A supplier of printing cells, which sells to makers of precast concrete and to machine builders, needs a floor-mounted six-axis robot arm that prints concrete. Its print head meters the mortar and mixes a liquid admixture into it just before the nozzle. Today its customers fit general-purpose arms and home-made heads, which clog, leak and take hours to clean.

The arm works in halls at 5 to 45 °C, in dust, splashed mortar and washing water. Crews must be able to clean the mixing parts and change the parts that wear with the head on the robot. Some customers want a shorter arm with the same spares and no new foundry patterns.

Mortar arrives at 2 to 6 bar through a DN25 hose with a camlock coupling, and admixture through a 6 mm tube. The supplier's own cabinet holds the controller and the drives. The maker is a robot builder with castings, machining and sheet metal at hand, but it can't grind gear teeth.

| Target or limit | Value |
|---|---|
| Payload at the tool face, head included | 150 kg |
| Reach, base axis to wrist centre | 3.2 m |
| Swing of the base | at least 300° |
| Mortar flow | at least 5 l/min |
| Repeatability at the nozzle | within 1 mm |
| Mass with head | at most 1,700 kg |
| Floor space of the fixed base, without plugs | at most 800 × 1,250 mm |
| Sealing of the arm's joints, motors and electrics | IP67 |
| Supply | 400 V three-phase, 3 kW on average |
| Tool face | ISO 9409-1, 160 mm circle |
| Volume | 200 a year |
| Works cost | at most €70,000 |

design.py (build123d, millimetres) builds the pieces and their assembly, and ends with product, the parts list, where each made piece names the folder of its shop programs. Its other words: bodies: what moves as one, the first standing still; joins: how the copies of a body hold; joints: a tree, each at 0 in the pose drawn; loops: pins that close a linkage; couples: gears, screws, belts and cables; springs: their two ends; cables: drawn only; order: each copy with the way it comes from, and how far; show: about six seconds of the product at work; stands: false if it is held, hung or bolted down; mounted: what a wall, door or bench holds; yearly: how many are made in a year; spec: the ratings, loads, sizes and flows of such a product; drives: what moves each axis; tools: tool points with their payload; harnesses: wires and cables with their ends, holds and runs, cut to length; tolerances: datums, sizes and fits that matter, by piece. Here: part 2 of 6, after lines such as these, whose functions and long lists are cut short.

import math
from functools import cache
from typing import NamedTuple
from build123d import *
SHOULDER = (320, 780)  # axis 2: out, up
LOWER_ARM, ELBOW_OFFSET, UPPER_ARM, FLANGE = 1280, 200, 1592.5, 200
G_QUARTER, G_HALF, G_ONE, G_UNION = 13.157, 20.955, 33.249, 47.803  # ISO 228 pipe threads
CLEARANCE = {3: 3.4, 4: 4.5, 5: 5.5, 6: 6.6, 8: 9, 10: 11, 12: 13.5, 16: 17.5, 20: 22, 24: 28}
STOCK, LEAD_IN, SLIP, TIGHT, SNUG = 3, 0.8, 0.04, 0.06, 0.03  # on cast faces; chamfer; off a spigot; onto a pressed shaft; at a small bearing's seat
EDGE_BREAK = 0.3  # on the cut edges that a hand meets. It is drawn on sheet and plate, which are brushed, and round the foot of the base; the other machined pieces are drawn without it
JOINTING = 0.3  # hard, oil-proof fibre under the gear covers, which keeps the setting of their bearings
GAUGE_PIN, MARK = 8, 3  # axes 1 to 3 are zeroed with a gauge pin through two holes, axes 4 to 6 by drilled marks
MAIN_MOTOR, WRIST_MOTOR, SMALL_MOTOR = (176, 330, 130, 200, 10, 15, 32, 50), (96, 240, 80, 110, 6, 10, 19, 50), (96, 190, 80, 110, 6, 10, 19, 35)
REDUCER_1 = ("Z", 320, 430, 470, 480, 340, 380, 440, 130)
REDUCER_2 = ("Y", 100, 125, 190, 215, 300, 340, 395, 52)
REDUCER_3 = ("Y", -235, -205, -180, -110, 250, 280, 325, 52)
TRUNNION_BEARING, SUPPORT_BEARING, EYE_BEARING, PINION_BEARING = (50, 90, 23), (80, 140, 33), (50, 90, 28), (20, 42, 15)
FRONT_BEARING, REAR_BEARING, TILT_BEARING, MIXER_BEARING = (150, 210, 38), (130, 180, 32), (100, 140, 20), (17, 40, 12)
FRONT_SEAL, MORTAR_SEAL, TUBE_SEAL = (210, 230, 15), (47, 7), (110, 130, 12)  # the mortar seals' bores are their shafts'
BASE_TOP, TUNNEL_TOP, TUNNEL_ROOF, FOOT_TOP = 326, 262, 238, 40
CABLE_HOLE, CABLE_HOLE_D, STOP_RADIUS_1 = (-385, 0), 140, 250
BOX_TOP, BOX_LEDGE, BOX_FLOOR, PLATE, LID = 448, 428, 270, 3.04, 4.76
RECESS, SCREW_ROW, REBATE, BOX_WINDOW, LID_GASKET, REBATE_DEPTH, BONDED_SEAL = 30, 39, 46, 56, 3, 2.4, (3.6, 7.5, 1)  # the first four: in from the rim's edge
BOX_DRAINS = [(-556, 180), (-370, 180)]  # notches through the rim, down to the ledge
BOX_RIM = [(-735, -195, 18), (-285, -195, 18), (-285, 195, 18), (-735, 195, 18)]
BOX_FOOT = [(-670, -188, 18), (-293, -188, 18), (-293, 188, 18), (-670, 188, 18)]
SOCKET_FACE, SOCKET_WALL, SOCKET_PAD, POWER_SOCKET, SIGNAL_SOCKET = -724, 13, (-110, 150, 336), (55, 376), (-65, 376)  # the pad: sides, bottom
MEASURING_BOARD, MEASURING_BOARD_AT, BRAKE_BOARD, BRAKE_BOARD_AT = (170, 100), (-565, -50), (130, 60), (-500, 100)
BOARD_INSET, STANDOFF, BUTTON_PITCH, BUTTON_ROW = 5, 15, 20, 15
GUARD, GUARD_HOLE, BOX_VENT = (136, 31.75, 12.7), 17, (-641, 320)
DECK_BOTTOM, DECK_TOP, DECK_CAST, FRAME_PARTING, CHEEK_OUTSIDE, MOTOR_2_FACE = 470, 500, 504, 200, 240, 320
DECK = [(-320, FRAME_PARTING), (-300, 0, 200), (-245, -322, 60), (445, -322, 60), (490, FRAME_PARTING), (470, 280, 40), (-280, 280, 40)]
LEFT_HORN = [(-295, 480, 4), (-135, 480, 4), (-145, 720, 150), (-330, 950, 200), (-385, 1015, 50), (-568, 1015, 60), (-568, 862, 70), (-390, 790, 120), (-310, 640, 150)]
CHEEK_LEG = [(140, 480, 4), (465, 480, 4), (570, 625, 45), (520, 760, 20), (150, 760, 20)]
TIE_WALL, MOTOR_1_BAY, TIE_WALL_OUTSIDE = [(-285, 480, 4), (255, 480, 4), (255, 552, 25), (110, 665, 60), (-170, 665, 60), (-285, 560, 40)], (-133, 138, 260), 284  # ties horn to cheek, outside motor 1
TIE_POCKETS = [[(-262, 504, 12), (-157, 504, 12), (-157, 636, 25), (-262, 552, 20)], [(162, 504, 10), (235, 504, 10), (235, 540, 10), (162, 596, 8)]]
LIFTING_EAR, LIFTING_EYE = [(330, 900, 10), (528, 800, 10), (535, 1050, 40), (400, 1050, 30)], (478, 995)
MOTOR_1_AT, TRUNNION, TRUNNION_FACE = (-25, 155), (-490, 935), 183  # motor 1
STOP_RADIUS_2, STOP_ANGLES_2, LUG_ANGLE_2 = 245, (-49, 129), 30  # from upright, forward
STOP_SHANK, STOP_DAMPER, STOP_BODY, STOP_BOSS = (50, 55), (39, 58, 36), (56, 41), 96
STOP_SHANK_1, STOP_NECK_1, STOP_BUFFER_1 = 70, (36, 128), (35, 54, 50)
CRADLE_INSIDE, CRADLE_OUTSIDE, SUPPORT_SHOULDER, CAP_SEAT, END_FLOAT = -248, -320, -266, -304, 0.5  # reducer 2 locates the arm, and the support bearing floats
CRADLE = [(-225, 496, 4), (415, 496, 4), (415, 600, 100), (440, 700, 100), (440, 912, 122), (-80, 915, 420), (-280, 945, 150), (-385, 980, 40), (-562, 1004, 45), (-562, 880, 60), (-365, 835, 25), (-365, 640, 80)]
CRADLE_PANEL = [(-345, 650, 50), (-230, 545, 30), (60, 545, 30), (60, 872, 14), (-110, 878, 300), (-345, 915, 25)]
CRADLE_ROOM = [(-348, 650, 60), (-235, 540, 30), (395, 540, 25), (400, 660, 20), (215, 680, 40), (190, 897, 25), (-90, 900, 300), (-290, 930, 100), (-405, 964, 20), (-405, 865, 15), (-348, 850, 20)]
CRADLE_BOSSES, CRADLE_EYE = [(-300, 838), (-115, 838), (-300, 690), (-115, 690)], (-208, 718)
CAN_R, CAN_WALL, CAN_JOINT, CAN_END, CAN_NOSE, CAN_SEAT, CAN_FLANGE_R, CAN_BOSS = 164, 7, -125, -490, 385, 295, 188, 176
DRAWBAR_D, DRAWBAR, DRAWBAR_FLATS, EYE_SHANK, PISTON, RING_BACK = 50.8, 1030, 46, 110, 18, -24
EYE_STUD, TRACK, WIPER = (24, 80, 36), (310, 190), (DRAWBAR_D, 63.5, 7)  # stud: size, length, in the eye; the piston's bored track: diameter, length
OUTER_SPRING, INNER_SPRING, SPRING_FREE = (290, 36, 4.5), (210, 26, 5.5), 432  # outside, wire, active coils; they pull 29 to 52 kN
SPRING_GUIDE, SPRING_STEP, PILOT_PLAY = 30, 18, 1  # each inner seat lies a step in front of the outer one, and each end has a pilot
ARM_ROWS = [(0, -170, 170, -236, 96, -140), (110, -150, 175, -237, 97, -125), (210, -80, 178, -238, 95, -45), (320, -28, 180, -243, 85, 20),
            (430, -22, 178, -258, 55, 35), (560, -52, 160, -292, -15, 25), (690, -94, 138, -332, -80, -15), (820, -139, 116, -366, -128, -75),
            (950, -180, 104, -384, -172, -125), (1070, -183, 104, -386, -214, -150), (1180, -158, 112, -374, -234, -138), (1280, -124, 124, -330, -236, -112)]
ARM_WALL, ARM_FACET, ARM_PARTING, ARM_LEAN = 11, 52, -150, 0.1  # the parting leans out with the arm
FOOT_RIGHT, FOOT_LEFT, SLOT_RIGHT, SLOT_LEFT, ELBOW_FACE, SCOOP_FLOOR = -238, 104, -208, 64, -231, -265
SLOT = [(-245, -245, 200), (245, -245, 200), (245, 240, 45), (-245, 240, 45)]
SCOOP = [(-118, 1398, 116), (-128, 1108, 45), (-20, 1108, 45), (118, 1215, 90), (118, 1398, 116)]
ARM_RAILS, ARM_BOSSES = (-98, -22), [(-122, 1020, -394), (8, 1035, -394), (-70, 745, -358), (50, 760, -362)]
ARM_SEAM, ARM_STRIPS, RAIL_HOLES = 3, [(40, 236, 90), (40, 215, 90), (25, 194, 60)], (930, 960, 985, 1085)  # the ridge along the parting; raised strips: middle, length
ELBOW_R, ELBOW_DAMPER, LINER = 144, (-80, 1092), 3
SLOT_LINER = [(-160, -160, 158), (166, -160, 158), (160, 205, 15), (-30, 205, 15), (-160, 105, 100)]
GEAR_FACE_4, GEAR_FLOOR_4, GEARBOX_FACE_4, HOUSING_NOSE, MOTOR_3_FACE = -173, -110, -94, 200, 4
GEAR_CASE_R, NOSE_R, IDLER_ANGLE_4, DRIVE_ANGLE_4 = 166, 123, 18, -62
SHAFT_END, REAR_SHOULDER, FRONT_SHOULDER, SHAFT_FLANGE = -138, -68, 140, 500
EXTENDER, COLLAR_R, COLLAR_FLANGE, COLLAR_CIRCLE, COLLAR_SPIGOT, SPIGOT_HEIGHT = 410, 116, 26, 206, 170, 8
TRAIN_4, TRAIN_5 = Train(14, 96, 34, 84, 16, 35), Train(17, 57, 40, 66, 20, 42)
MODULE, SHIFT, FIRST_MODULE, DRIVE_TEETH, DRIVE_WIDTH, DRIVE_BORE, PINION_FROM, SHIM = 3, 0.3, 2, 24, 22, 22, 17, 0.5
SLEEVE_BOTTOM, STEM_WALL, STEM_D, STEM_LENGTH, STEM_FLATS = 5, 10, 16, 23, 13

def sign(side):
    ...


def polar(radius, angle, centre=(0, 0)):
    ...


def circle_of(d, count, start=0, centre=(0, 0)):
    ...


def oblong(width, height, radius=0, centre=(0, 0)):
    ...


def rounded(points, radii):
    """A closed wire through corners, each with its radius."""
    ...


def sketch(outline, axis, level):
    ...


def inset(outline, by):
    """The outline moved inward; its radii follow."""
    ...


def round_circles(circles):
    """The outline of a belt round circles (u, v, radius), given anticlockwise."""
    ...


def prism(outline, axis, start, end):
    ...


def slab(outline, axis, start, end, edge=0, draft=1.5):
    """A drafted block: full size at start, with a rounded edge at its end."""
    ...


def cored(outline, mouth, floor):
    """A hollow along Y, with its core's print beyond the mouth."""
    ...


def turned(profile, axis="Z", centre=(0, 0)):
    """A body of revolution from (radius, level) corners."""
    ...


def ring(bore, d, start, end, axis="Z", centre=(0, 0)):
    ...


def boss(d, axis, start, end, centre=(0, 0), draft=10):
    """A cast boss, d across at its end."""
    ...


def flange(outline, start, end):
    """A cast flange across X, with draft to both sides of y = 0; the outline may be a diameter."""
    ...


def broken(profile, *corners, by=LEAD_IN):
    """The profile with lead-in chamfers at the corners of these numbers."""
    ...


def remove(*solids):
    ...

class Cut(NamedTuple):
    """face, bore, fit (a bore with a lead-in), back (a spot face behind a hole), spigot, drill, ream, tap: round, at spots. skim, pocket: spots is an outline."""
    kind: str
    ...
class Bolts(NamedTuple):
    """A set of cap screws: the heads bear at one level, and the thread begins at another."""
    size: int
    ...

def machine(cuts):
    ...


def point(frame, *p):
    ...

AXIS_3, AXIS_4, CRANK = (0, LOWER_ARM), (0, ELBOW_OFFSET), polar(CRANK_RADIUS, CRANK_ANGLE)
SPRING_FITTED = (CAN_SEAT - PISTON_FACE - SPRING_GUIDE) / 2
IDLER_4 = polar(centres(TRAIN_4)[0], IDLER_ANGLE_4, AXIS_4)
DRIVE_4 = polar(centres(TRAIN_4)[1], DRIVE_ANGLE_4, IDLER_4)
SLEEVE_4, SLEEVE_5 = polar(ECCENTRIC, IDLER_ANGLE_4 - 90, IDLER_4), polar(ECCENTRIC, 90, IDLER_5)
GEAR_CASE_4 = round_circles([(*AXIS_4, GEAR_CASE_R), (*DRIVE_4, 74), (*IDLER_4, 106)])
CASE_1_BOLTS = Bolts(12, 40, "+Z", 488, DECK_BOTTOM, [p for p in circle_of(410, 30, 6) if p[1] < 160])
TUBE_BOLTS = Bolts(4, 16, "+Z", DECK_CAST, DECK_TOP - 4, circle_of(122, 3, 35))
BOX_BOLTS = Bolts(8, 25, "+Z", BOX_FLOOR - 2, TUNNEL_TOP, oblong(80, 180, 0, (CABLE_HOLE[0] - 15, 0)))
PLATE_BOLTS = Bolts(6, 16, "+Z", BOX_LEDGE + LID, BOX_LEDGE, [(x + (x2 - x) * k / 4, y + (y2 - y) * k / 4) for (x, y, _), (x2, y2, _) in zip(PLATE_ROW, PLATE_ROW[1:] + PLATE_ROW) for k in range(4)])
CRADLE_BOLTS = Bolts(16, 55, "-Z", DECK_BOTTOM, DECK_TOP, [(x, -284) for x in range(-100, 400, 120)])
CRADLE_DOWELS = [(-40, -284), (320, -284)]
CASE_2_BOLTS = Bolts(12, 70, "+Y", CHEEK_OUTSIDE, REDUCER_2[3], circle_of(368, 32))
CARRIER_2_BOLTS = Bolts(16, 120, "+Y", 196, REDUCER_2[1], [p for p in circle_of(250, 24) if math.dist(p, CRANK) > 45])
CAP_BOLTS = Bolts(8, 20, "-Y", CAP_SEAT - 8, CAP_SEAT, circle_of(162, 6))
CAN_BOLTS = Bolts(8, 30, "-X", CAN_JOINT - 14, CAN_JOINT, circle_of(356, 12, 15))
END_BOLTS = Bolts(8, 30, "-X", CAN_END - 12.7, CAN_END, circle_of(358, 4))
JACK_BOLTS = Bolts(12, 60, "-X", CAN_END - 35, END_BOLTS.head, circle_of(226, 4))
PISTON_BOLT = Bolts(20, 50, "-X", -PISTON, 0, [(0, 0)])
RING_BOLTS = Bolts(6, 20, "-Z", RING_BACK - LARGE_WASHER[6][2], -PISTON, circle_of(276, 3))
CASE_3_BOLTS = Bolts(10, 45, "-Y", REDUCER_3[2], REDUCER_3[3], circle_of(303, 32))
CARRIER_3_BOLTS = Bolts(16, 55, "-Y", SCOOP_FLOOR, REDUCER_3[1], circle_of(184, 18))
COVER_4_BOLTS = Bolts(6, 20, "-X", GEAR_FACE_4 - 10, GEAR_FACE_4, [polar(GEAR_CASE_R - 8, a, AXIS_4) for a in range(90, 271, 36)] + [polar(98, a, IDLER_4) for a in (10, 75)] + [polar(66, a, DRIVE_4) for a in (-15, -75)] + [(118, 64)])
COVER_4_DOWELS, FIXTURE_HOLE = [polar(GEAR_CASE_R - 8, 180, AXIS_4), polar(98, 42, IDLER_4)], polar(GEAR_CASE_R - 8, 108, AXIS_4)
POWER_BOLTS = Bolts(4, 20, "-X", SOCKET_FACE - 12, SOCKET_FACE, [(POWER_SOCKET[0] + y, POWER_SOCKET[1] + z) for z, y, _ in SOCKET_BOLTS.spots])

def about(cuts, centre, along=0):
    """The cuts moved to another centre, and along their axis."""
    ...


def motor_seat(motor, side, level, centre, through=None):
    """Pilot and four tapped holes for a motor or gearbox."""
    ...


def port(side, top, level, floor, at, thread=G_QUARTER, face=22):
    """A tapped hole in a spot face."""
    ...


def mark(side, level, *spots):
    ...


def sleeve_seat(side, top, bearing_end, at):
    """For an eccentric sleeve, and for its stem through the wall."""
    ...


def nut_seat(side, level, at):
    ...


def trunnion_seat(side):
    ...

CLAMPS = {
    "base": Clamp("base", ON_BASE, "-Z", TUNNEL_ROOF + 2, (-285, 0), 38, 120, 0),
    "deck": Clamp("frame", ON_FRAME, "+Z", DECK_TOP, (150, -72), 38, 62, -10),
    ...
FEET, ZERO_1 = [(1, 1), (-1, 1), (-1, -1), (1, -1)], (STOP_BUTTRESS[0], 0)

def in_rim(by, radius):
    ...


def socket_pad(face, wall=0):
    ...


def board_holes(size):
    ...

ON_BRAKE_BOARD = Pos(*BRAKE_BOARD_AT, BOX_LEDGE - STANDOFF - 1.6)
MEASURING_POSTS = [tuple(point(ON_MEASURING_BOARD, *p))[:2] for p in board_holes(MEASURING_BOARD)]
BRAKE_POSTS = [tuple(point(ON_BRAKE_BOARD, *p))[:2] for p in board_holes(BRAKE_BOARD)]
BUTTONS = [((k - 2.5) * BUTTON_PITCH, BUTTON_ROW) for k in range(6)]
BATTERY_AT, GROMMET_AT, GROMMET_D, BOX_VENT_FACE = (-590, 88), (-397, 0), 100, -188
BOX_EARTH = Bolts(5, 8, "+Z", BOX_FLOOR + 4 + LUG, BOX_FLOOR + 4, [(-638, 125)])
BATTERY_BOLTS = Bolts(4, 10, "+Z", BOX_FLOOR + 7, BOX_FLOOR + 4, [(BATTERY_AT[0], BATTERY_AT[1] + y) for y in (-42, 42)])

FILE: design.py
BOX_CUTS = [
    Cut("skim", "-Z", TUNNEL_TOP - 6, TUNNEL_TOP, spots=inset(BOX_FOOT, -8)),
    *[Cut("pocket", "+Z", BOX_TOP + 5, BOX_LEDGE, spots=outline) for outline in (in_rim(RECESS, 10), *[oblong(40, 56, 10, at) for at in BOX_DRAINS])],
    Cut("pocket", "+Z", BOX_LEDGE, BOX_LEDGE - REBATE_DEPTH, spots=in_rim(REBATE, 20)), *PLATE_BOLTS.tapped(),
    Cut("pocket", "-X", SOCKET_FACE - 5, SOCKET_FACE, spots=oblong(290, 72, 21, (sum(SOCKET_PAD[:2]) / 2, SOCKET_PAD[2] + 32))), *POWER_BOLTS.tapped(),
    Cut("pocket", "-X", SOCKET_FACE, SOCKET_FACE + SOCKET_WALL + 1, spots=oblong(112, 36, 5.5, POWER_SOCKET)), Cut("tap", "-X", SOCKET_FACE, SOCKET_FACE + SOCKET_WALL + 4, 25, [SIGNAL_SOCKET]),
    Cut("bore", "+Z", BOX_FLOOR + 1, TUNNEL_TOP - 0.5, GROMMET_D, [GROMMET_AT]),
    BOX_BOLTS.holes(BOX_FLOOR + 1)[0], Cut("drill", "-Z", TUNNEL_TOP, BOX_FLOOR + 1, CLEARANCE[8], BOX_BOLTS.spots),
    Cut("bore", "+Z", BOX_FLOOR + 7, BOX_FLOOR + 4, 16, MEASURING_POSTS + BATTERY_BOLTS.spots + BOX_EARTH.spots),
    Cut("tap", "+Z", BOX_FLOOR + 4, BOX_FLOOR - 4, 3, MEASURING_POSTS), *BATTERY_BOLTS.tapped(), *BOX_EARTH.tapped(BOX_FLOOR - 4),
    *port("-Y", BOX_VENT_FACE - 3, BOX_VENT_FACE, BOX_VENT_FACE + 13, BOX_VENT, 8, 18)]


@cache
def box_skin():
    with BuildPart() as skin:
        add(Solid.make_loft([sketch(BOX_FOOT, "Z", TUNNEL_TOP - STOCK), sketch(inset(BOX_RIM, 4), "Z", BOX_TOP - 28), sketch(inset(BOX_RIM, 0.6), "Z", BOX_TOP - 24), sketch(BOX_RIM, "Z", BOX_TOP)], ruled=True))
        add(slab(socket_pad(SOCKET_FACE - 4), "Z", BOX_TOP - 30, SOCKET_PAD[2], 4))
    return skin.part


@cache
def box_core():
    with BuildPart() as core:
        add(Solid.make_loft([sketch(inset(BOX_FOOT, 9), "Z", BOX_FLOOR), sketch(inset(BOX_RIM, 16), "Z", BOX_LEDGE - 9)], ruled=True))
        add(prism(socket_pad(SOCKET_FACE + SOCKET_WALL, 12), "Z", SOCKET_PAD[2] + 10, BOX_LEDGE - 24))
        add(slab(in_rim(RECESS + STOCK, 14), "Z", BOX_TOP, BOX_LEDGE + STOCK, draft=2))
        add(slab(in_rim(BOX_WINDOW, 14), "Z", BOX_LEDGE - 20, BOX_TOP + 50, draft=2))
        remove(*[boss(14, "Z", BOX_LEDGE - 7, BOX_LEDGE - 20, at) for at in PLATE_BOLTS.spots])
        remove(*[boss(14, "Z", BOX_FLOOR - 2, BOX_FLOOR + 6, at) for at in MEASURING_POSTS + BATTERY_BOLTS.spots + BOX_EARTH.spots])
    return core.part


def make_connection_box():
    with BuildPart() as box:
        add(box_skin())
        remove(box_core())
        machine(BOX_CUTS)
    return box.part


def make_plate_gasket():
    with BuildPart() as gasket:
        add(prism(in_rim(REBATE + 0.5, 20), "Z", 0, LID_GASKET))
        remove(prism(in_rim(BOX_WINDOW - 1.5, 12), "Z", 0, LID_GASKET))
    return gasket.part


def make_connector_plate():
    with BuildPart() as plate:
        add(prism(in_rim(RECESS + 1, 10), "Z", 0, LID))
        buttons = [tuple(point(ON_BRAKE_BOARD, *p))[:2] for p in BUTTONS]
        for d, spots in ((CLEARANCE[6], PLATE_BOLTS.spots), (CLEARANCE[3], BRAKE_POSTS), (10, buttons)):
            with Locations(*spots):
                Hole(d / 2)
    return plate.part


GUARD_SCREWS = board_holes(BRAKE_BOARD)[2:]
GUARD_CUTS = [Cut("drill", "+Z", GUARD[2], -0.5, d, spots) for d, spots in ((GUARD_HOLE, BUTTONS), (CLEARANCE[3], GUARD_SCREWS))]


def make_button_guard():
    """Each button lies at the bottom of a well that takes one finger."""
    return milled_piece(oblong(*GUARD[:2], 0, (0, BUTTON_ROW)), "Z", 0, GUARD[2], GUARD_CUTS)


def bare_board(size):
    with BuildPart() as board:
        with BuildSketch():
            Rectangle(*size)
            with Locations(*board_holes(size)):
                Circle(1.6, mode=Mode.SUBTRACT)
        extrude(amount=1.6)
    return board.part


def make_measurement_board():
    return bare_board(MEASURING_BOARD)


def make_brake_release_board():
    return bare_board(BRAKE_BOARD)


def lathe_piece(profile, cuts=(), axis="Z", centre=(0, 0)):
    with BuildPart() as piece:
        add(turned(profile, axis, centre))
        machine(cuts)
    return piece.part


# ---- Frame
STOP_1, LUG_2, LUG_TOP_2 = (-STOP_RADIUS_1, 0), polar(STOP_RADIUS_2, 90 - LUG_ANGLE_2), 140
TUBE_D, TUBE_O_RING, STOP_BOSS_TOP = TUBE_SEAL[0], (-8, TUBE_SEAL[0] - 4, 2.5), DECK_BOTTOM + STOP_SHANK_1 + 2
STOPS_2 = [polar(STOP_RADIUS_2, 90 - angle, SHOULDER) for angle in STOP_ANGLES_2]
OIL_1, OIL_2, DRAIN_2 = (-120, -60), polar(118, 90, SHOULDER), polar(118, -90, SHOULDER)
FRAME_CUTS = [
    Cut("bore", "-Z", DECK_BOTTOM - 15, DECK_BOTTOM, 450), CRADLE_BOLTS.holes(DECK_BOTTOM - 5)[0], Cut("fit", "-Z", DECK_BOTTOM, REDUCER_1[4] + 1, REDUCER_1[6]),
    Cut("bore", "-Z", DECK_BOTTOM - 10, DECK_BOTTOM, 64, [STOP_1]), Cut("fit", "-Z", DECK_BOTTOM, STOP_BOSS_TOP + 2, STOP_SHANK[0], [STOP_1]),
    Cut("pocket", "+Z", DECK_CAST, DECK_TOP, spots=oblong(780, 110, 26, (100, CRADLE_INSIDE - 53))), Cut("pocket", "+Z", DECK_CAST, DECK_TOP, spots=oblong(190, 190, 26, MOTOR_1_AT)),
    Cut("drill", "+Z", DECK_TOP, DECK_BOTTOM - 0.5, CLEARANCE[16], CRADLE_BOLTS.spots), Cut("ream", "+Z", DECK_TOP, DECK_BOTTOM - 5, 12, CRADLE_DOWELS),
    Cut("bore", "+Z", DECK_CAST, TUBE_BOLTS.face, 134), Cut("fit", "+Z", TUBE_BOLTS.face, 479, TUBE_D),
    *TUBE_BOLTS.tapped(), Cut("bore", "+Z", STOP_BOSS_TOP, DECK_TOP, 20, [p for p in CASE_1_BOLTS.spots if math.dist(p, STOP_1) < 60]), *CASE_1_BOLTS.holes(DECK_CAST),
    Cut("ream", "+Z", DECK_CAST, DECK_BOTTOM - 10, GAUGE_PIN, [ZERO_1]),
    *motor_seat(MAIN_MOTOR, "+Z", DECK_TOP, MOTOR_1_AT, 22.5), Cut("bore", "+Z", DECK_TOP - 4, 479, 56, [MOTOR_1_AT]),
    *CLAMPS["deck"].cuts(DECK_CAST - DECK_TOP), *port("+Z", DECK_CAST, DECK_TOP, 477, OIL_1), *CLAMPS["cheek"].cuts(DECK_CAST - DECK_TOP),
    Cut("bore", "-Y", 184, REDUCER_2[3], 410, [SHOULDER], 290), Cut("fit", "-Y", REDUCER_2[3], REDUCER_2[4] + 2, REDUCER_2[6], [SHOULDER], 290),
    Cut("bore", "-Y", 184, REDUCER_2[3], 64, STOPS_2), Cut("fit", "-Y", REDUCER_2[3], REDUCER_2[3] + STOP_SHANK[1] + 4, STOP_SHANK[0], STOPS_2), *trunnion_seat("-Y"),
    *about([Cut("ream", "-Y", 189, 236, GAUGE_PIN, [LUG_2])], SHOULDER),
    Cut("face", "+Y", MOTOR_2_FACE + 6, MOTOR_2_FACE, 310, [SHOULDER]), *motor_seat(MAIN_MOTOR, "+Y", MOTOR_2_FACE, SHOULDER, 24),
    Cut("bore", "+Y", MOTOR_2_FACE - 4, MOTOR_2_FACE - 22, 56, [SHOULDER]), Cut("tap", "+Y", MOTOR_2_FACE, MOTOR_2_FACE - 24, G_QUARTER, [OIL_2, DRAIN_2]),
    *about(CASE_2_BOLTS.holes(CHEEK_OUTSIDE + 22), SHOULDER), Cut("drill", "+Y", 236, 188, 45, [LIFTING_EYE])]


def frame_core():
    return turned([(0, 140), (151, 140), (152, FRAME_PARTING), (146, 283), (131, MOTOR_2_FACE - 20), (0, MOTOR_2_FACE - 20)], "Y", SHOULDER)


def tie_wall():
    """With a bay for motor 1, and a window for the harness."""
    back, front, inside = MOTOR_1_BAY
    bay = prism([(back, 150), (front, 150), (front, inside, 12), (back, inside, 12)], "Z", 490, 700)
    return slab(TIE_WALL, "Y", FRAME_PARTING, TIE_WALL_OUTSIDE, 8).cut(bay, slab(oblong(66, 66, 26, (98, 542)), "Y", TIE_WALL_OUTSIDE + 1, inside - 2, draft=5))


@cache
def frame_casting():
    with BuildPart() as casting:
        add(prism(DECK, "Z", 450, 520))
        add(prism([(-330, 468), (FRAME_PARTING, 458), (290, 460), (290, 501), (FRAME_PARTING, DECK_TOP + STOCK), (-330, DECK_TOP + STOCK)], "X", -400, 600), mode=Mode.INTERSECT)
        ears = [(round_circles([(*at, STOP_BOSS / 2), (*polar(150, 90 - angle, SHOULDER), 60)]), 187, REDUCER_2[3] + STOP_SHANK[1]) for at, angle in zip(STOPS_2, STOP_ANGLES_2)]
        for outline, inside, outside in ((LEFT_HORN, 188, 236), (CHEEK_LEG, 188, 238), (LIFTING_EAR, 191, 234), *ears):
            add(slab(outline, "Y", FRAME_PARTING, inside, draft=5))
            add(slab(outline, "Y", FRAME_PARTING, outside, 8))
        remove(slab([(-280, 560, 20), (-165, 560, 20), (-172, 715, 100), (-375, 950, 15), (-420, 840, 15), (-365, 805, 100), (-285, 645, 100)], "Y", 245, 206, 5, 5))
        add(tie_wall())
        add(boss(STOP_BOSS - 8, "Z", DECK_TOP, STOP_BOSS_TOP, STOP_1, 6))
        add(boss(124, "Y", FRAME_PARTING - 2, TRUNNION_FACE - STOCK, TRUNNION))
        add(turned([(0, 187), (214, 187), (216, FRAME_PARTING), (213, CHEEK_OUTSIDE + 3, 8), (168, CHEEK_OUTSIDE + 3, 5), (160, 295, 30), (142, MOTOR_2_FACE + STOCK), (0, MOTOR_2_FACE + STOCK)], "Y", SHOULDER))
        remove(frame_core(), *[slab(pocket, "Y", TIE_WALL_OUTSIDE + 1, 214, 4, 2) for pocket in TIE_POCKETS])
        remove(boss(32, "Z", STOP_BOSS_TOP + 1, DECK_TOP, STOP_1), *[boss(32, "Y", 250, 224, at) for at in STOPS_2])
    return casting.part


def make_frame():
    with BuildPart() as frame:
        add(frame_casting())
        machine(FRAME_CUTS)
    return frame.part


CRADLE_CUTS = [
    Cut("bore", "-Y", CRADLE_OUTSIDE - 1, CAP_SEAT, 196, [SHOULDER], 100), Cut("fit", "-Y", CAP_SEAT, SUPPORT_SHOULDER + END_FLOAT, SUPPORT_BEARING[1], [SHOULDER], 100),
    Cut("fit", "-Y", SUPPORT_SHOULDER + END_FLOAT, CRADLE_INSIDE + 0.5, 125, [SHOULDER], 100), *about(CAP_BOLTS.tapped(), SHOULDER),
    Cut("tap", "-Y", CRADLE_OUTSIDE - 5, -291, 10, CRADLE_BOSSES), Cut("drill", "-Y", -312, -293, 45, [CRADLE_EYE]), *CLAMPS["cradle"].cuts(3, 26),
    *port("-Y", CRADLE_OUTSIDE - 1, CRADLE_OUTSIDE + 2, -296, TRUNNION), *trunnion_seat("+Y"),
    Cut("skim", "-Z", 494, DECK_TOP, spots=oblong(680, 90, 0, (95, -284))), *CRADLE_BOLTS.tapped(), Cut("ream", "-Z", DECK_TOP, DECK_TOP + 20, 12, CRADLE_DOWELS)]


def cradle_cores():
    grease_room = turned([(0, -120), (26, -120), (28, -226), (37, CRADLE_INSIDE), (35, -300, 8), (0, -300)], "Y", TRUNNION)
    return [cored(CRADLE_ROOM, CRADLE_INSIDE, CRADLE_OUTSIDE + 24), grease_room]


@cache
def cradle_casting():
    with BuildPart() as casting:
        add(slab(CRADLE, "Y", CRADLE_INSIDE, CRADLE_OUTSIDE, 10))
        remove(slab(CRADLE_PANEL, "Y", CRADLE_OUTSIDE - 1, CRADLE_OUTSIDE + 11, draft=30))
        add([boss(26, "Y", CRADLE_OUTSIDE + 14, CRADLE_OUTSIDE - 5, at, 15) for at in CRADLE_BOSSES])
        add(boss(108, "Y", CRADLE_INSIDE - 5, -TRUNNION_FACE + STOCK, TRUNNION, 2))
        remove(*cradle_cores(), boss(104, "Y", CRADLE_OUTSIDE - 5, CRADLE_INSIDE + 5, SHOULDER, 3))
    return casting.part


def make_balancer_cradle():
    with BuildPart() as cradle:
        add(cradle_casting())
        machine(CRADLE_CUTS)
    return cradle.part


CABLE_TUBE = broken([(49, -160), ((TUBE_D - SLIP) / 2, -160), ((TUBE_D - SLIP) / 2, 0), (66.5, 0), (66.5, 8), (54, 8), (49, 0)], 0, 1, 4, by=2)  # hard and ground where the seal runs
CABLE_TUBE_CUTS = about(TUBE_BOLTS._replace(head=DECK_CAST).holes(), (0, 0), -TUBE_BOLTS.face)
STOP_PIN = broken([(0, -STOP_SHANK[1]), ((STOP_SHANK[0] + TIGHT) / 2, -STOP_SHANK[1]), ((STOP_SHANK[0] + TIGHT) / 2, 0), (STOP_BODY[0] / 2, 0), (STOP_BODY[0] / 2, STOP_BODY[1]),
                   (20, STOP_BODY[1]), (20, 79), (0, 79)], 1, 4, 6, by=1.6)  # pressed into a through hole, from which it can be driven out
STOP_PIN_1 = broken([(0, -STOP_SHANK_1), ((STOP_SHANK[0] + TIGHT) / 2, -STOP_SHANK_1), ((STOP_SHANK[0] + TIGHT) / 2, 0), (STOP_BODY[0] / 2, 0), (STOP_BODY[0] / 2, 5), (21, 10),
                     (STOP_NECK_1[0] / 2, 22), (STOP_NECK_1[0] / 2, STOP_NECK_1[1]), (0, STOP_NECK_1[1])], 1, 7, by=1.6)
COLLAR = FOOT_RIGHT - SUPPORT_SHOULDER
SUPPORT_SHAFT = broken([(0, -30), (45 + TIGHT / 2, -30), (45 + TIGHT / 2, 0), (50, 0), (50, COLLAR - 2), (46, COLLAR), (40 + SNUG / 2, COLLAR), (40 + SNUG / 2, COLLAR + 33), (0, COLLAR + 33)], 1, 7)
SUPPORT_CAP = broken([(0, 0), (63, 0), (63, END_FLOAT - 5), (70 - SLIP / 2, END_FLOAT - 5), (70 - SLIP / 2, 0), (92, 0), (92, 8), (66, 8), (62, 20), (46, 20), (43, 28), (24, 28), (22, 34), (0, 34)], 3, 6)


def make_cable_tube():
    with BuildPart() as tube:
        add(turned(CABLE_TUBE))
        remove(o_ring_groove(TUBE_O_RING, TUBE_D))
        machine(CABLE_TUBE_CUTS)
    return tube.part


def make_stop_pin():
    return lathe_piece(STOP_PIN)


def make_axis_1_stop_pin():
    return lathe_piece(STOP_PIN_1)


def make_support_shaft():
    return lathe_piece(SUPPORT_SHAFT)


def make_support_cap():
    return lathe_piece(SUPPORT_CAP, SUPPORT_CAP_CUTS)


SUPPORT_CAP_CUTS = [Cut("drill", "+Z", 8, -1, CLEARANCE[8], CAP_BOLTS.spots)]

# ---- Balancer
CAN_BORE, CAN_PILOT, BUSH = CAN_R - CAN_WALL, 334, (DRAWBAR_D + 0.1, 58, 50)
BUSH_SEAT = CAN_NOSE - WIPER[2] - BUSH[2]
OUTER_CUP, INNER_CUP = [outside / 2 + PILOT_PLAY for outside, _, _ in (OUTER_SPRING, INNER_SPRING)]
OUTER_PILOT, INNER_PILOT = [outside / 2 - wire - PILOT_PLAY for outside, wire, _ in (OUTER_SPRING, INNER_SPRING)]
# The trunnions are cast with the can. Their load turns with the inner rings, so they slide into them (g6), and the outer rings are the tight ones
TRUNNION_SHOULDER, TRUNNION_END, TRUNNION_D = TRUNNION_FACE + 12, TRUNNION_FACE + 12 + TRUNNION_BEARING[2], 60
TRUNNION_STEPS = [("face", TRUNNION_END + 6, TRUNNION_END, 0), ("spigot", TRUNNION_END, TRUNNION_SHOULDER, TRUNNION_BEARING[0] - 0.02), ("spigot", TRUNNION_SHOULDER, CAN_BOSS, TRUNNION_D)]
FRONT_CAN_CUTS = [
    Cut("face", "-X", CAN_JOINT - 8, CAN_JOINT, 385, inner=300), Cut("fit", "-X", CAN_JOINT, CAN_JOINT + 5, CAN_PILOT, inner=300), *CAN_BOLTS.tapped(CAN_JOINT + 34),
    Cut("bore", "-X", CAN_SEAT - SPRING_STEP - 1, CAN_SEAT, 2 * OUTER_CUP, inner=200), Cut("bore", "-X", CAN_SEAT, CAN_SEAT + SPRING_STEP, 2 * INNER_CUP, inner=140),
    Cut("face", "+X", CAN_NOSE + 7, CAN_NOSE, 170), Cut("fit", "+X", CAN_NOSE, CAN_NOSE - WIPER[2], WIPER[1]), Cut("fit", "+X", CAN_NOSE - WIPER[2], BUSH_SEAT, BUSH[1]), Cut("bore", "+X", BUSH_SEAT, BUSH_SEAT - 7, 54, inner=48),
    *[Cut(kind, side, sign(side) * top, sign(side) * floor, 100, inner=kept) for side in ("+Y", "-Y") for kind, top, floor, kept in TRUNNION_STEPS]]
FRONT_VENT, REAR_VENT = [Cut("tap", "+Z", CAN_R, CAN_BORE - 4, 8, [(x, 0)]) for x in (85, -285)]
REAR_CAN_CUTS = [
    Cut("face", "+X", CAN_JOINT + 12, CAN_JOINT + 4, 385, inner=300), Cut("spigot", "+X", CAN_JOINT + 4, CAN_JOINT, 385, inner=CAN_PILOT - SLIP),
    Cut("drill", "+X", CAN_JOINT, CAN_JOINT - 16, 10, CAN_BOLTS.spots), Cut("face", "-X", CAN_END - 8, CAN_END, 400, inner=300),
    Cut("bore", "-X", CAN_END, CAN_END + TRACK[1] + 10, TRACK[0], inner=300), *END_BOLTS.tapped(CAN_END + 25)]
CAN_NECK = 2 * CAN_R + 4  # the face under the screw heads runs out into the cast cone
END_FLANGE = [(*polar(243, angle), 125) for angle in (0, 90, 180, 270)]


@cache
def front_can_skin():
    with BuildPart() as skin:
        add(flange(2 * CAN_FLANGE_R, CAN_JOINT - 2, CAN_JOINT + 28))
        add(turned([(0, CAN_JOINT), (CAN_R, CAN_JOINT), (CAN_R, 250, 5), (CAN_R + 4, 258, 5), (CAN_R + 4, 306, 8),
                    (134, 310, 5), (130, 336, 8), (100, 340, 5), (96, 362, 8), (68, 366, 5), (64, CAN_NOSE + 2), (0, CAN_NOSE + 7)], "X"))
        add([boss(84, "Y", hand * 120, hand * (CAN_BOSS + STOCK)) for hand in (1, -1)])
        add([boss(TRUNNION_D, "Y", hand * CAN_BOSS, hand * (TRUNNION_END + STOCK), draft=7) for hand in (1, -1)])
    return skin.part


@cache
def front_can_core():
    outer, inner = CAN_SEAT - STOCK, CAN_SEAT + SPRING_STEP - STOCK
    seats = [(OUTER_CUP - STOCK, CAN_SEAT - SPRING_STEP), (OUTER_CUP - STOCK, outer), (INNER_CUP - STOCK, outer), (INNER_CUP - STOCK, inner), (76, inner)]
    with BuildPart() as core:
        add(turned([(0, CAN_JOINT - 95), (CAN_BORE, CAN_JOINT - 90), (CAN_BORE, CAN_SEAT - SPRING_STEP, 6), *seats, (76, 350, 5), (58, 353, 4),
                    (55, 368, 4), (41, 368, 4), (39, BUSH_SEAT - 6, 3), (25, BUSH_SEAT - 6), (25, CAN_NOSE + 60), (0, CAN_NOSE + 61)], "X"))
        add([boss(d, "Y", hand * 140, hand * end, draft=draft) for hand in (1, -1) for d, end, draft in ((22, TRUNNION_END - 14, 7), (44, CAN_BOSS - 9, 25))])
    return core.part


def make_balancer_front_can():
    with BuildPart() as can:
        add(front_can_skin())
        remove(front_can_core())
        machine([*FRONT_CAN_CUTS, FRONT_VENT])
    return can.part


@cache
def rear_can_skin():
    with BuildPart() as skin:
        add(turned([(0, CAN_END), (CAN_R + 7, CAN_END + 16), (CAN_R, CAN_END + 30), (CAN_R, CAN_BOLTS.head - 12), (CAN_R + 4, CAN_BOLTS.head), (0, CAN_JOINT)], "X"))
        add(flange(END_FLANGE, CAN_END - 2, CAN_END + 19))
        add(flange(2 * CAN_FLANGE_R, CAN_BOLTS.head - 2, CAN_JOINT + 6))
    return skin.part


def rear_can_core():
    track, end = TRACK[0] / 2 - STOCK, CAN_END + TRACK[1]
    return turned([(0, CAN_END - 75), (track, CAN_END - 70), (track, end - 12), (CAN_BORE, end + 8), (CAN_BORE, CAN_JOINT + 70), (0, CAN_JOINT + 75)], "X")


def make_balancer_rear_can():
    with BuildPart() as can:
        add(rear_can_skin())
        remove(rear_can_core())
        machine([*REAR_CAN_CUTS, REAR_VENT])
        remove(ring(CAN_NECK, 400, CAN_BOLTS.head - 8, CAN_BOLTS.head, "X"))
    return can.part


def flat_piece(outline, thickness, d, holes, window=None):
    with BuildPart() as piece:
        add(prism(outline, "Z", 0, thickness))
        if window:
            remove(prism(window, "Z", 0, thickness))
        with Locations(*[p[:2] for p in holes]):
            Hole(d / 2)
    return piece.part


def brushed(blank):
    """A laser-cut plate with the edges of its outline broken."""
    return blank.chamfer(EDGE_BREAK, None, [edge for face in blank.faces().filter_by(Plane.XY) for edge in face.outer_wire().edges()])


def end_plate_blank():
    return flat_piece(END_FLANGE, END_PLATE, CLEARANCE[8], END_BOLTS.spots)


def make_balancer_end_plate():
    with BuildPart() as plate:
        add(brushed(end_plate_blank()))
        machine([JACK_THREADS])
    return plate.part


END_PLATE = END_BOLTS.face - END_BOLTS.head
JACK_THREADS = Cut("tap", "+Z", END_PLATE, -4, JACK_BOLTS.size, JACK_BOLTS.spots)
# The nose of the arm's boss backs the eye's inner ring while the crank pin is pressed in up to its shoulder; an M16 thread draws the pin out again
CRANK_D, CRANK_SHOULDER, CRANK_LENGTH, CRANK_BOSS, CRANK_NOSE = 60, -FOOT_RIGHT - EYE_BEARING[2] / 2, 336, 24, EYE_BEARING[2] / 2
CRANK_PIN = broken([(0, 0), ((CRANK_D + TIGHT) / 2, 0), ((CRANK_D + TIGHT) / 2, 32), (CRANK_D / 2 - 0.5, 36), (CRANK_D / 2 - 0.5, CRANK_SHOULDER), (25 + SNUG / 2, CRANK_SHOULDER),
                    (25 + SNUG / 2, CRANK_SHOULDER + EYE_BEARING[2] - 2), (24.99, CRANK_SHOULDER + EYE_BEARING[2]), (24.99, CRANK_LENGTH), (0, CRANK_LENGTH)], 1, 8)
CRANK_PIN_CUTS = [Cut("tap", "-Z", 0, 30, 16)]


def spring_pilots(seat_level):
    """Two steps with tapered noses, each inside its spring."""
    return [(r - less, seat_level + k * SPRING_STEP + up) for k, r in enumerate((OUTER_PILOT, INNER_PILOT)) for less, up in ((0, 0), (0, SPRING_STEP - 3), (1.5, SPRING_STEP))]


PISTON_PROFILE = broken([(11, -PISTON), (150, -PISTON), (150, 0), *spring_pilots(0), (68, 2 * SPRING_STEP), (66, 24), (25.5, 24), (25.5, 0), (11, 0)], 1, 2, 11)
GUIDE_LENGTH = SPRING_STEP + BUSH[2]

GUIDE_PROFILE = broken([(BUSH[1] / 2, SPRING_STEP), (INNER_CUP, SPRING_STEP), (INNER_CUP, 0), (OUTER_CUP, 0), (OUTER_CUP, -SPRING_STEP), (151, -SPRING_STEP), (151, SPRING_GUIDE),
                        *spring_pilots(SPRING_GUIDE)[:-1], (INNER_PILOT - 1.5, GUIDE_LENGTH), (BUSH[1] / 2, GUIDE_LENGTH)], 2, 4, 5, 6, 13)
GUIDE_RING = broken([(128, RING_BACK), (TRACK[0] / 2 - 0.5, RING_BACK), (TRACK[0] / 2 - 0.5, 0), (150.3, 0), (150.3, -PISTON), (128, -PISTON)], 1, 2, 3)
GUIDE_RING_CUTS = [Cut("drill", "-Z", RING_BACK, 1 - PISTON, 7, RING_BOLTS.spots)]  # with room for the acetal to grow
# With the bar held by its flats, the eye is tightened against its end to 700 N m, which preloads the stud to 150 kN; then bar and eye are turned together to line up with the crank pin
DRAWBAR_THREADS = [Cut("tap", "-X", 0, 42, PISTON_BOLT.size), Cut("tap", "+X", DRAWBAR, DRAWBAR - EYE_STUD[1] + EYE_STUD[2] - 6, EYE_STUD[0])]
SPANNER_FLATS = [Cut("pocket", side, sign(side) * 26, sign(side) * DRAWBAR_FLATS / 2, spots=oblong(30, 44, 8.5, (DRAWBAR - 75, 0))) for side in ("+Z", "-Z")]
EYE_CUTS = [Cut("face", "+Y", 28, 18, 135), Cut("fit", "+Y", 18, -EYE_BEARING[2] / 2, EYE_BEARING[1] - 0.02, inner=66), Cut("bore", "+Y", -EYE_BEARING[2] / 2, -21.5, 82, inner=66),
            Cut("face", "-X", -EYE_SHANK - 6, -EYE_SHANK, 74), Cut("tap", "-X", -EYE_SHANK, EYE_STUD[2] + 6 - EYE_SHANK, EYE_STUD[0])]


def make_crank_pin():
    return lathe_piece(CRANK_PIN, CRANK_PIN_CUTS)


def make_balancer_piston():
    return lathe_piece(PISTON_PROFILE, RING_BOLTS.tapped(3))


def make_spring_guide():
    return lathe_piece(GUIDE_PROFILE)


def make_guide_ring():
    return lathe_piece(GUIDE_RING, GUIDE_RING_CUTS)


def make_drawbar():
    return lathe_piece([(0, 0), (DRAWBAR_D / 2, 0), (DRAWBAR_D / 2, DRAWBAR), (0, DRAWBAR)], DRAWBAR_THREADS + SPANNER_FLATS, "X")


@cache
def eye_casting():
    outline = [(-EYE_SHANK - STOCK, -28, 3), (-38, -60, 55), (60, -60, 59), (60, 60, 59), (-38, 60, 55), (-EYE_SHANK - STOCK, 28, 3)]
    with BuildPart() as casting:
        add([slab(outline, "Y", 0, hand * 21, draft=2) for hand in (1, -1)])
        add(turned([(0, -EYE_SHANK - 4.6), (26, -EYE_SHANK - STOCK), (26, -68, 10), (16, -50), (0, -50)], "X"))
        remove(turned([(0, -25), (37, -25), (35, 0), (37, 25), (0, 25)], "Y"))
    return casting.part


def make_rod_eye():
    with BuildPart() as eye:
        add(eye_casting())
        machine(EYE_CUTS)
    return eye.part


def sleeve(bore, d, length):
    with BuildPart() as piece:
        add(ring(bore, d, 0, length))
    return piece.part


def make_outer_spring():
    return sleeve(OUTER_SPRING[0] - 2 * OUTER_SPRING[1], OUTER_SPRING[0], SPRING_FITTED)


def make_inner_spring():
    return sleeve(INNER_SPRING[0] - 2 * INNER_SPRING[1], INNER_SPRING[0], SPRING_FITTED)


# ---- Lower arm
def parting(z):
    return ARM_PARTING - ARM_LEAN * z


def arm_section(row, wall=0):
    """The outside; with a wall, the core, whose corners are flats."""
    z, back, front, outer, inner, corner = row
    seam = [(front, parting(z))] if wall else [(front, parting(z) - ARM_SEAM), (front + ARM_SEAM, parting(z)), (front, parting(z) + ARM_SEAM)]
    outline = [(back + 10, outer, 24), (front - ARM_FACET, outer, 24), *seam, (front - 12, inner, 24), (corner, inner, 24), (back, parting(z))]
    section = sketch(inset(outline, wall), "Z", z)
    return Wire.make_polygon([edge @ 0 for edge in section.edges()]) if wall else section


def hub_circle(radius, y, z, lean=0):
    return Wire.make_circle(radius, Plane((0, y, z), x_dir=(0, -lean, 1), z_dir=(0, 1, lean)))


ARM_CLAMP, LUG_3, ZERO_3 = CLAMPS["arm foot"], polar(208, -30), polar(208, -90, AXIS_3)  # the gauge pin of axis 3 goes in at 60 degrees
ARM_CUTS = [
    Cut("bore", "+Y", FOOT_LEFT + 6, FOOT_LEFT, 360), Cut("fit", "+Y", FOOT_LEFT, REDUCER_2[1], REDUCER_2[5]), *CARRIER_2_BOLTS.tapped(SLOT_LEFT - 5),
    Cut("bore", "+Y", ELBOW_FACE + 12, ELBOW_FACE, 340, [AXIS_3]), Cut("fit", "+Y", ELBOW_FACE, REDUCER_3[1], REDUCER_3[5], [AXIS_3]),
    *port("+Y", -201, -205, -230, ELBOW_DAMPER, 20, 48), Cut("ream", "+Y", LUG_TOP_2, LUG_TOP_2 - 14, GAUGE_PIN, [LUG_2]), Cut("ream", "+Y", -202, -215, GAUGE_PIN, [ZERO_3]),
    Cut("bore", "-Y", FOOT_RIGHT - 5, FOOT_RIGHT, 120), Cut("fit", "-Y", FOOT_RIGHT, SLOT_RIGHT + 1, 90),
    Cut("bore", "-Y", FOOT_RIGHT - 5, FOOT_RIGHT, CRANK_D + 10, [CRANK]), Cut("fit", "-Y", FOOT_RIGHT, SLOT_RIGHT + 1, CRANK_D, [CRANK]),
    Cut("bore", "+Y", FOOT_LEFT, REDUCER_2[1], 60, [CRANK]), Cut("fit", "+Y", REDUCER_2[1], CRANK_NOSE - 5, EYE_BEARING[0], [CRANK]),
    Cut("back", "+Y", CRANK_NOSE, CRANK_NOSE - 8, CRANK_D + 6, [CRANK], EYE_BEARING[0]),
    Cut("bore", "-Y", SCOOP_FLOOR - 4, SCOOP_FLOOR, 212, [AXIS_3]), *about(CARRIER_3_BOLTS.holes(), AXIS_3),
    Cut("tap", "-Y", -250, ARM_CLAMP.level + 3, 8, [ARM_CLAMP.at]), *CLAMPS["scoop"].cuts(), *CLAMPS["arm side"].cuts(3),
    Cut("tap", "-Y", -398, -386, 8, [(x, z) for x in ARM_RAILS for z in RAIL_HOLES if (x, z) != CLAMPS["arm side"].at]), *[Cut("tap", "-Y", y - 1, y + 11, 8, [(x, z)]) for x, z, y in ARM_BOSSES]]


@cache
def arm_skin():
    with BuildPart() as skin:
        add(Solid.make_loft([arm_section(row) for row in ARM_ROWS]))
        add(Solid.make_loft([hub_circle(182, FOOT_RIGHT - STOCK, 0), hub_circle(198, parting(0), 0, ARM_LEAN), hub_circle(168, FOOT_LEFT + STOCK, 0)], ruled=True))
        add(Solid.make_loft([hub_circle(131, -338, LOWER_ARM, -0.26), hub_circle(ELBOW_R, parting(LOWER_ARM), LOWER_ARM, ARM_LEAN), hub_circle(135, ELBOW_FACE + STOCK, LOWER_ARM)], ruled=True))
        add([slab(oblong(38, 195, 18, (x, 1008)), "Y", -365, -397, draft=14) for x in ARM_RAILS])
        add([boss(20, "Y", y + 30, y, (x, z), 18) for x, z, y in ARM_BOSSES])
        add([slab(oblong(length, 16, 7, (x, z)), "Y", FOOT_RIGHT + 2, FOOT_RIGHT - 4, draft=20) for x, z, length in ARM_STRIPS])
        add(boss(44, "Y", 80, LUG_TOP_2, LUG_2, 8))  # stop lug of axis 2
        add([boss(42, "Y", -235, -202, ELBOW_DAMPER), boss(24, "Y", -225, -202, ZERO_3)])
    return skin.part


@cache
def arm_core():
    middle = rounded([Vector(x, parting(z), z) for x, z, _ in SLOT], [r for *_, r in SLOT])
    with BuildPart() as core:
        add(Solid.make_loft([arm_section(row, ARM_WALL) for row in ARM_ROWS[2:-1]]))
        remove(boss(280, "Y", -200, SCOOP_FLOOR - STOCK - 1, AXIS_3), boss(40, "Y", -200, -265, CLAMPS["scoop"].at), boss(44, "Y", -200, -246, ELBOW_DAMPER))
        remove(boss(30, "Y", -250, ARM_CLAMP.level, ARM_CLAMP.at))
        add(Solid.make_loft([sketch(inset(SLOT, 11), "Y", SLOT_RIGHT), middle, sketch(inset(SLOT, 28), "Y", SLOT_LEFT)], ruled=True))
        remove(boss(80, "Y", SLOT_LEFT + 2, CRANK_BOSS, CRANK, 3), boss(76, "Y", 100, SLOT_LEFT + 1, LUG_2))  # these carry the crank pin close to the eye, and back the stop lug
        remove(boss(CRANK_D, "Y", CRANK_BOSS + 1, CRANK_NOSE - STOCK, CRANK, 3))
        add(slab(SCOOP, "Y", SCOOP_FLOOR - STOCK, -430, draft=7))
    return core.part


def make_lower_arm():
    with BuildPart() as arm:
        add(arm_skin())
        remove(arm_core())
        machine(ARM_CUTS)
    return arm.part


def make_slot_liner():
    with BuildPart() as liner:
        add(prism(SLOT_LINER, "Z", 0, LINER))
        remove(prism(oblong(190, 90, 44, (CRANK[0] - 50, CRANK[1])), "Z", 0, LINER))
    return liner.part


# ---- Arm housing and axis 4
OIL_3, DRAIN_3, OIL_4, FILLER_4, FILLER_PAD = (0, -102), (-102, 0), (40, 90), (-126, 62), 371
TO_NUT = SLEEVE_BOTTOM + STEM_WALL  # from the outer face of a pinion's bearing
HOUSING_NUT = GEAR_FLOOR_4 + PINION_BEARING[2] + TO_NUT
PAD_BOLT = Bolts(10, 16, "+Z", FILLER_PAD, FILLER_PAD, [(FILLER_4[0], 104)])  # for the user's hose bracket
NOSE_PAD, NOSE_PAD_FACE = (115, 252), -127
GEAR_CASE_BACK = [(-92.7, -200), (-89, 0), (-94.5, 300)]  # drafted to both sides of the parting
HOUSING_CUTS = [
    Cut("bore", "-Y", REDUCER_3[3] - 6, REDUCER_3[3], 345, inner=260), Cut("fit", "-Y", REDUCER_3[3], REDUCER_3[4] + 2, REDUCER_3[6], inner=260), *CASE_3_BOLTS.tapped(),
    Cut("ream", "-Y", -198, -111, GAUGE_PIN, [LUG_3]), Cut("tap", "-Y", NOSE_PAD_FACE - 1, NOSE_PAD_FACE + 10, 6, circle_of(16, 2, 90, NOSE_PAD)),
    Cut("pocket", "+Y", MOTOR_3_FACE + 3.5, MOTOR_3_FACE, spots=oblong(177, 229, 26, (0, -26))), *motor_seat(MAIN_MOTOR, "+Y", MOTOR_3_FACE, (0, 0)),
    Cut("bore", "+Y", MOTOR_3_FACE - 4, -26, 56), Cut("tap", "+Y", MOTOR_3_FACE, -30, G_QUARTER, [OIL_3]), *port("+Y", MOTOR_3_FACE + 4, MOTOR_3_FACE, -30, DRAIN_3),
    Cut("skim", "-X", GEAR_FACE_4 - 4, GEAR_FACE_4, spots=inset(GEAR_CASE_4, -3)), *COVER_4_BOLTS.tapped(), Cut("ream", "-X", GEAR_FACE_4, -88, 8, [*COVER_4_DOWELS, FIXTURE_HOLE]),
    Cut("fit", "-X", GEAR_FLOOR_4, REAR_SHOULDER, REAR_BEARING[1] - TIGHT, [AXIS_4], 160), *sleeve_seat("-X", GEAR_FLOOR_4, GEAR_FLOOR_4 + 15, SLEEVE_4),
    Cut("fit", "-X", GEAR_FLOOR_4, GEARBOX_FACE_4 + 8, 80, [DRIVE_4]),
    Cut("face", "+X", HOUSING_NOSE + 7, HOUSING_NOSE, 262, [AXIS_4], 190), Cut("fit", "+X", HOUSING_NOSE, HOUSING_NOSE - 16, FRONT_SEAL[1], [AXIS_4], 190),
    Cut("fit", "+X", HOUSING_NOSE - 16, FRONT_SHOULDER, FRONT_BEARING[1] - TIGHT, [AXIS_4], 190),
    Cut("bore", "+X", GEARBOX_FACE_4 + 8, GEARBOX_FACE_4, 132, [DRIVE_4], 80), Cut("tap", "+X", GEARBOX_FACE_4, GEAR_FLOOR_4 - 3, 6, circle_of(WRIST_MOTOR[3], 4, 45, DRIVE_4)),
    nut_seat("+X", HOUSING_NUT, SLEEVE_4), *CLAMPS["elbow"].cuts(6, 12), *port("+Z", FILLER_PAD + 4, FILLER_PAD, 332, FILLER_4), PAD_BOLT.holes(FILLER_PAD + 4)[0], *PAD_BOLT.tapped(), mark("+Z", ELBOW_OFFSET + NOSE_R, (HOUSING_NOSE - 6, 0))]


@cache
def housing_skin():
    web = [(-92, -40, 20), (128, -40, 30), (165, 120, 40), (165, ELBOW_OFFSET, 10), (-92, ELBOW_OFFSET, 10)]
    with BuildPart() as skin:
        add(prism(GEAR_CASE_4, "X", GEAR_FACE_4 - STOCK, -80))
        add(prism([(-200, 300), *GEAR_CASE_BACK[::-1], (-200, -200)], "Z", 0, 400), mode=Mode.INTERSECT)
        add(turned([(0, -120), (110, -120), (110, 74, 50), (129, 118, 35), (129, 178, 6), (NOSE_R, 184, 4), (NOSE_R, HOUSING_NOSE + STOCK), (0, HOUSING_NOSE + 14)], "X", AXIS_4))
        add(turned([(0, REDUCER_3[3] - STOCK), (166, REDUCER_3[3] - STOCK), (167, -140, 6), (155, -132, 6), (156, -98, 15), (124, -62, 20), (126, 0), (124, MOTOR_3_FACE + STOCK), (0, MOTOR_3_FACE + STOCK)], "Y"))
        add(slab(web, "Y", 0, -102, 14))
        drafted = prism([(-110, 0), (HOUSING_NUT + 5.5, 0), (HOUSING_NUT + 1.5, 200), (-110, 200)], "Z", 0, 400)
        add(prism(round_circles([(*AXIS_4, 92), (*IDLER_4, 33)]), "X", -100, HOUSING_NUT + 10) & drafted)  # behind the pinion's sleeve
        for back, front, top in ((-70, -10, 336), (70, 135, 330)):  # load pads
            add([slab([(back, 250, 5), (front, 250, 5), (front, top, 8), (back, top, 8)], "Y", 0, hand * 50, 4) for hand in (1, -1)])
        pad = oblong(44, 60, 8, (FILLER_4[0], FILLER_PAD - 26))
        add([slab(pad, "Y", 0, 122, 4, 1), slab(pad, "Y", 0, -14, draft=30)])
        add(slab(round_circles([(*polar(120, 35), 26), (*polar(152, 35), 14)]), "Y", -136, -74, 4))  # rib on the hub
        add(slab(round_circles([(*polar(140, -30), 55), (*LUG_3, 22)]), "Y", -112, -178, 5))  # stop lug of axis 3
        add([boss(34, "Y", -170, -198, LUG_3, 3), slab(oblong(26, 44, 10, NOSE_PAD), "Y", -85, NOSE_PAD_FACE, draft=5)])
    return skin.part


@cache
def housing_cores():
    with BuildPart() as bore:
        add([prism(inset(GEAR_CASE_4, 16), "X", -200, GEAR_FLOOR_4), prism(inset(GEAR_CASE_4, -6), "X", -250, GEAR_FACE_4 - STOCK)])
        add(prism([(-248, 0), (-238, 300), (0, 300), (0, -200), (-238, -200)], "Z", 0, 400), mode=Mode.INTERSECT)
        add(turned([(0, -130), (84, -130), (84, -52), (98, -44), (98, 270), (0, 273)], "X", AXIS_4))
    with BuildPart() as hub:
        add([turned([(0, -240), (132, -240), (137, -104), (110, -68), (98, -30), (90, -24), (0, -24)], "Y"), *[boss(24, "Y", -90, -25, at, 2) for at in (OIL_3, DRAIN_3)]])
    return bore.part, hub.part


def make_arm_housing():
    with BuildPart() as housing:
        add(housing_skin())
        remove(*housing_cores())
        machine(HOUSING_CUTS)
    return housing.part


COVER_4_FACE = GEAR_FACE_4 - JOINTING
COVER_4_SEAT = GEAR_FLOOR_4 + 15 - TRAIN_4.length
COVER_4_NUT = COVER_4_SEAT - SHIM - TO_NUT
COVER_4_CUTS = [
    Cut("skim", "+X", COVER_4_FACE + 5, COVER_4_FACE, spots=inset(GEAR_CASE_4, -3)), *sleeve_seat("+X", COVER_4_FACE, COVER_4_SEAT - SHIM, SLEEVE_4),
    Cut("fit", "+X", COVER_4_FACE, COVER_4_FACE - 13, 100, [AXIS_4]), Cut("bore", "+X", COVER_4_FACE - 13, -194, 86, [AXIS_4]),
    Cut("drill", "+X", COVER_4_FACE, GEAR_FACE_4 - 12, CLEARANCE[6], COVER_4_BOLTS.spots), Cut("tap", "+X", COVER_4_FACE, -192, G_QUARTER, [OIL_4]),
    Cut("ream", "+X", COVER_4_FACE, COVER_4_FACE - 6, 8 + SNUG, COVER_4_DOWELS), COVER_4_BOLTS.holes(GEAR_FACE_4 - 13)[0], Cut("bore", "-X", -190, -187, 22, [OIL_4]), *CLAMPS["tail"].cuts(3),
    nut_seat("-X", COVER_4_NUT, SLEEVE_4)]


@cache
def cover_4_casting():
    with BuildPart() as casting:
        add(slab(GEAR_CASE_4, "X", COVER_4_FACE + STOCK, GEAR_FACE_4 - 11, 3))
        for d, top, at in ((120, -193, AXIS_4), (60, COVER_4_NUT - 2, IDLER_4), (28, -189, OIL_4), (24, -197, CLAMPS["tail"].at)):
            add(boss(d, "X", -180, top, at, 20))
    return casting.part


def make_axis_4_cover():
    with BuildPart() as cover:
        add(cover_4_casting())
        machine(COVER_4_CUTS)
    return cover.part


def make_axis_4_gasket():
    return flat_piece(GEAR_CASE_4, JOINTING, 8, COVER_4_BOLTS.spots + COVER_4_DOWELS, inset(GEAR_CASE_4, 16))


# the tubes are cast with stock, then turned: as cast, and the turned stretches of their outlines
COLLAR_FRONT = [(91, -COLLAR_FLANGE), (COLLAR_R, -COLLAR_FLANGE), (COLLAR_R, 0), (COLLAR_SPIGOT / 2 + LEAD_IN, 0), (COLLAR_SPIGOT / 2, -LEAD_IN), (COLLAR_SPIGOT / 2, -SPIGOT_HEIGHT - 1), (79, -SPIGOT_HEIGHT - 1)]
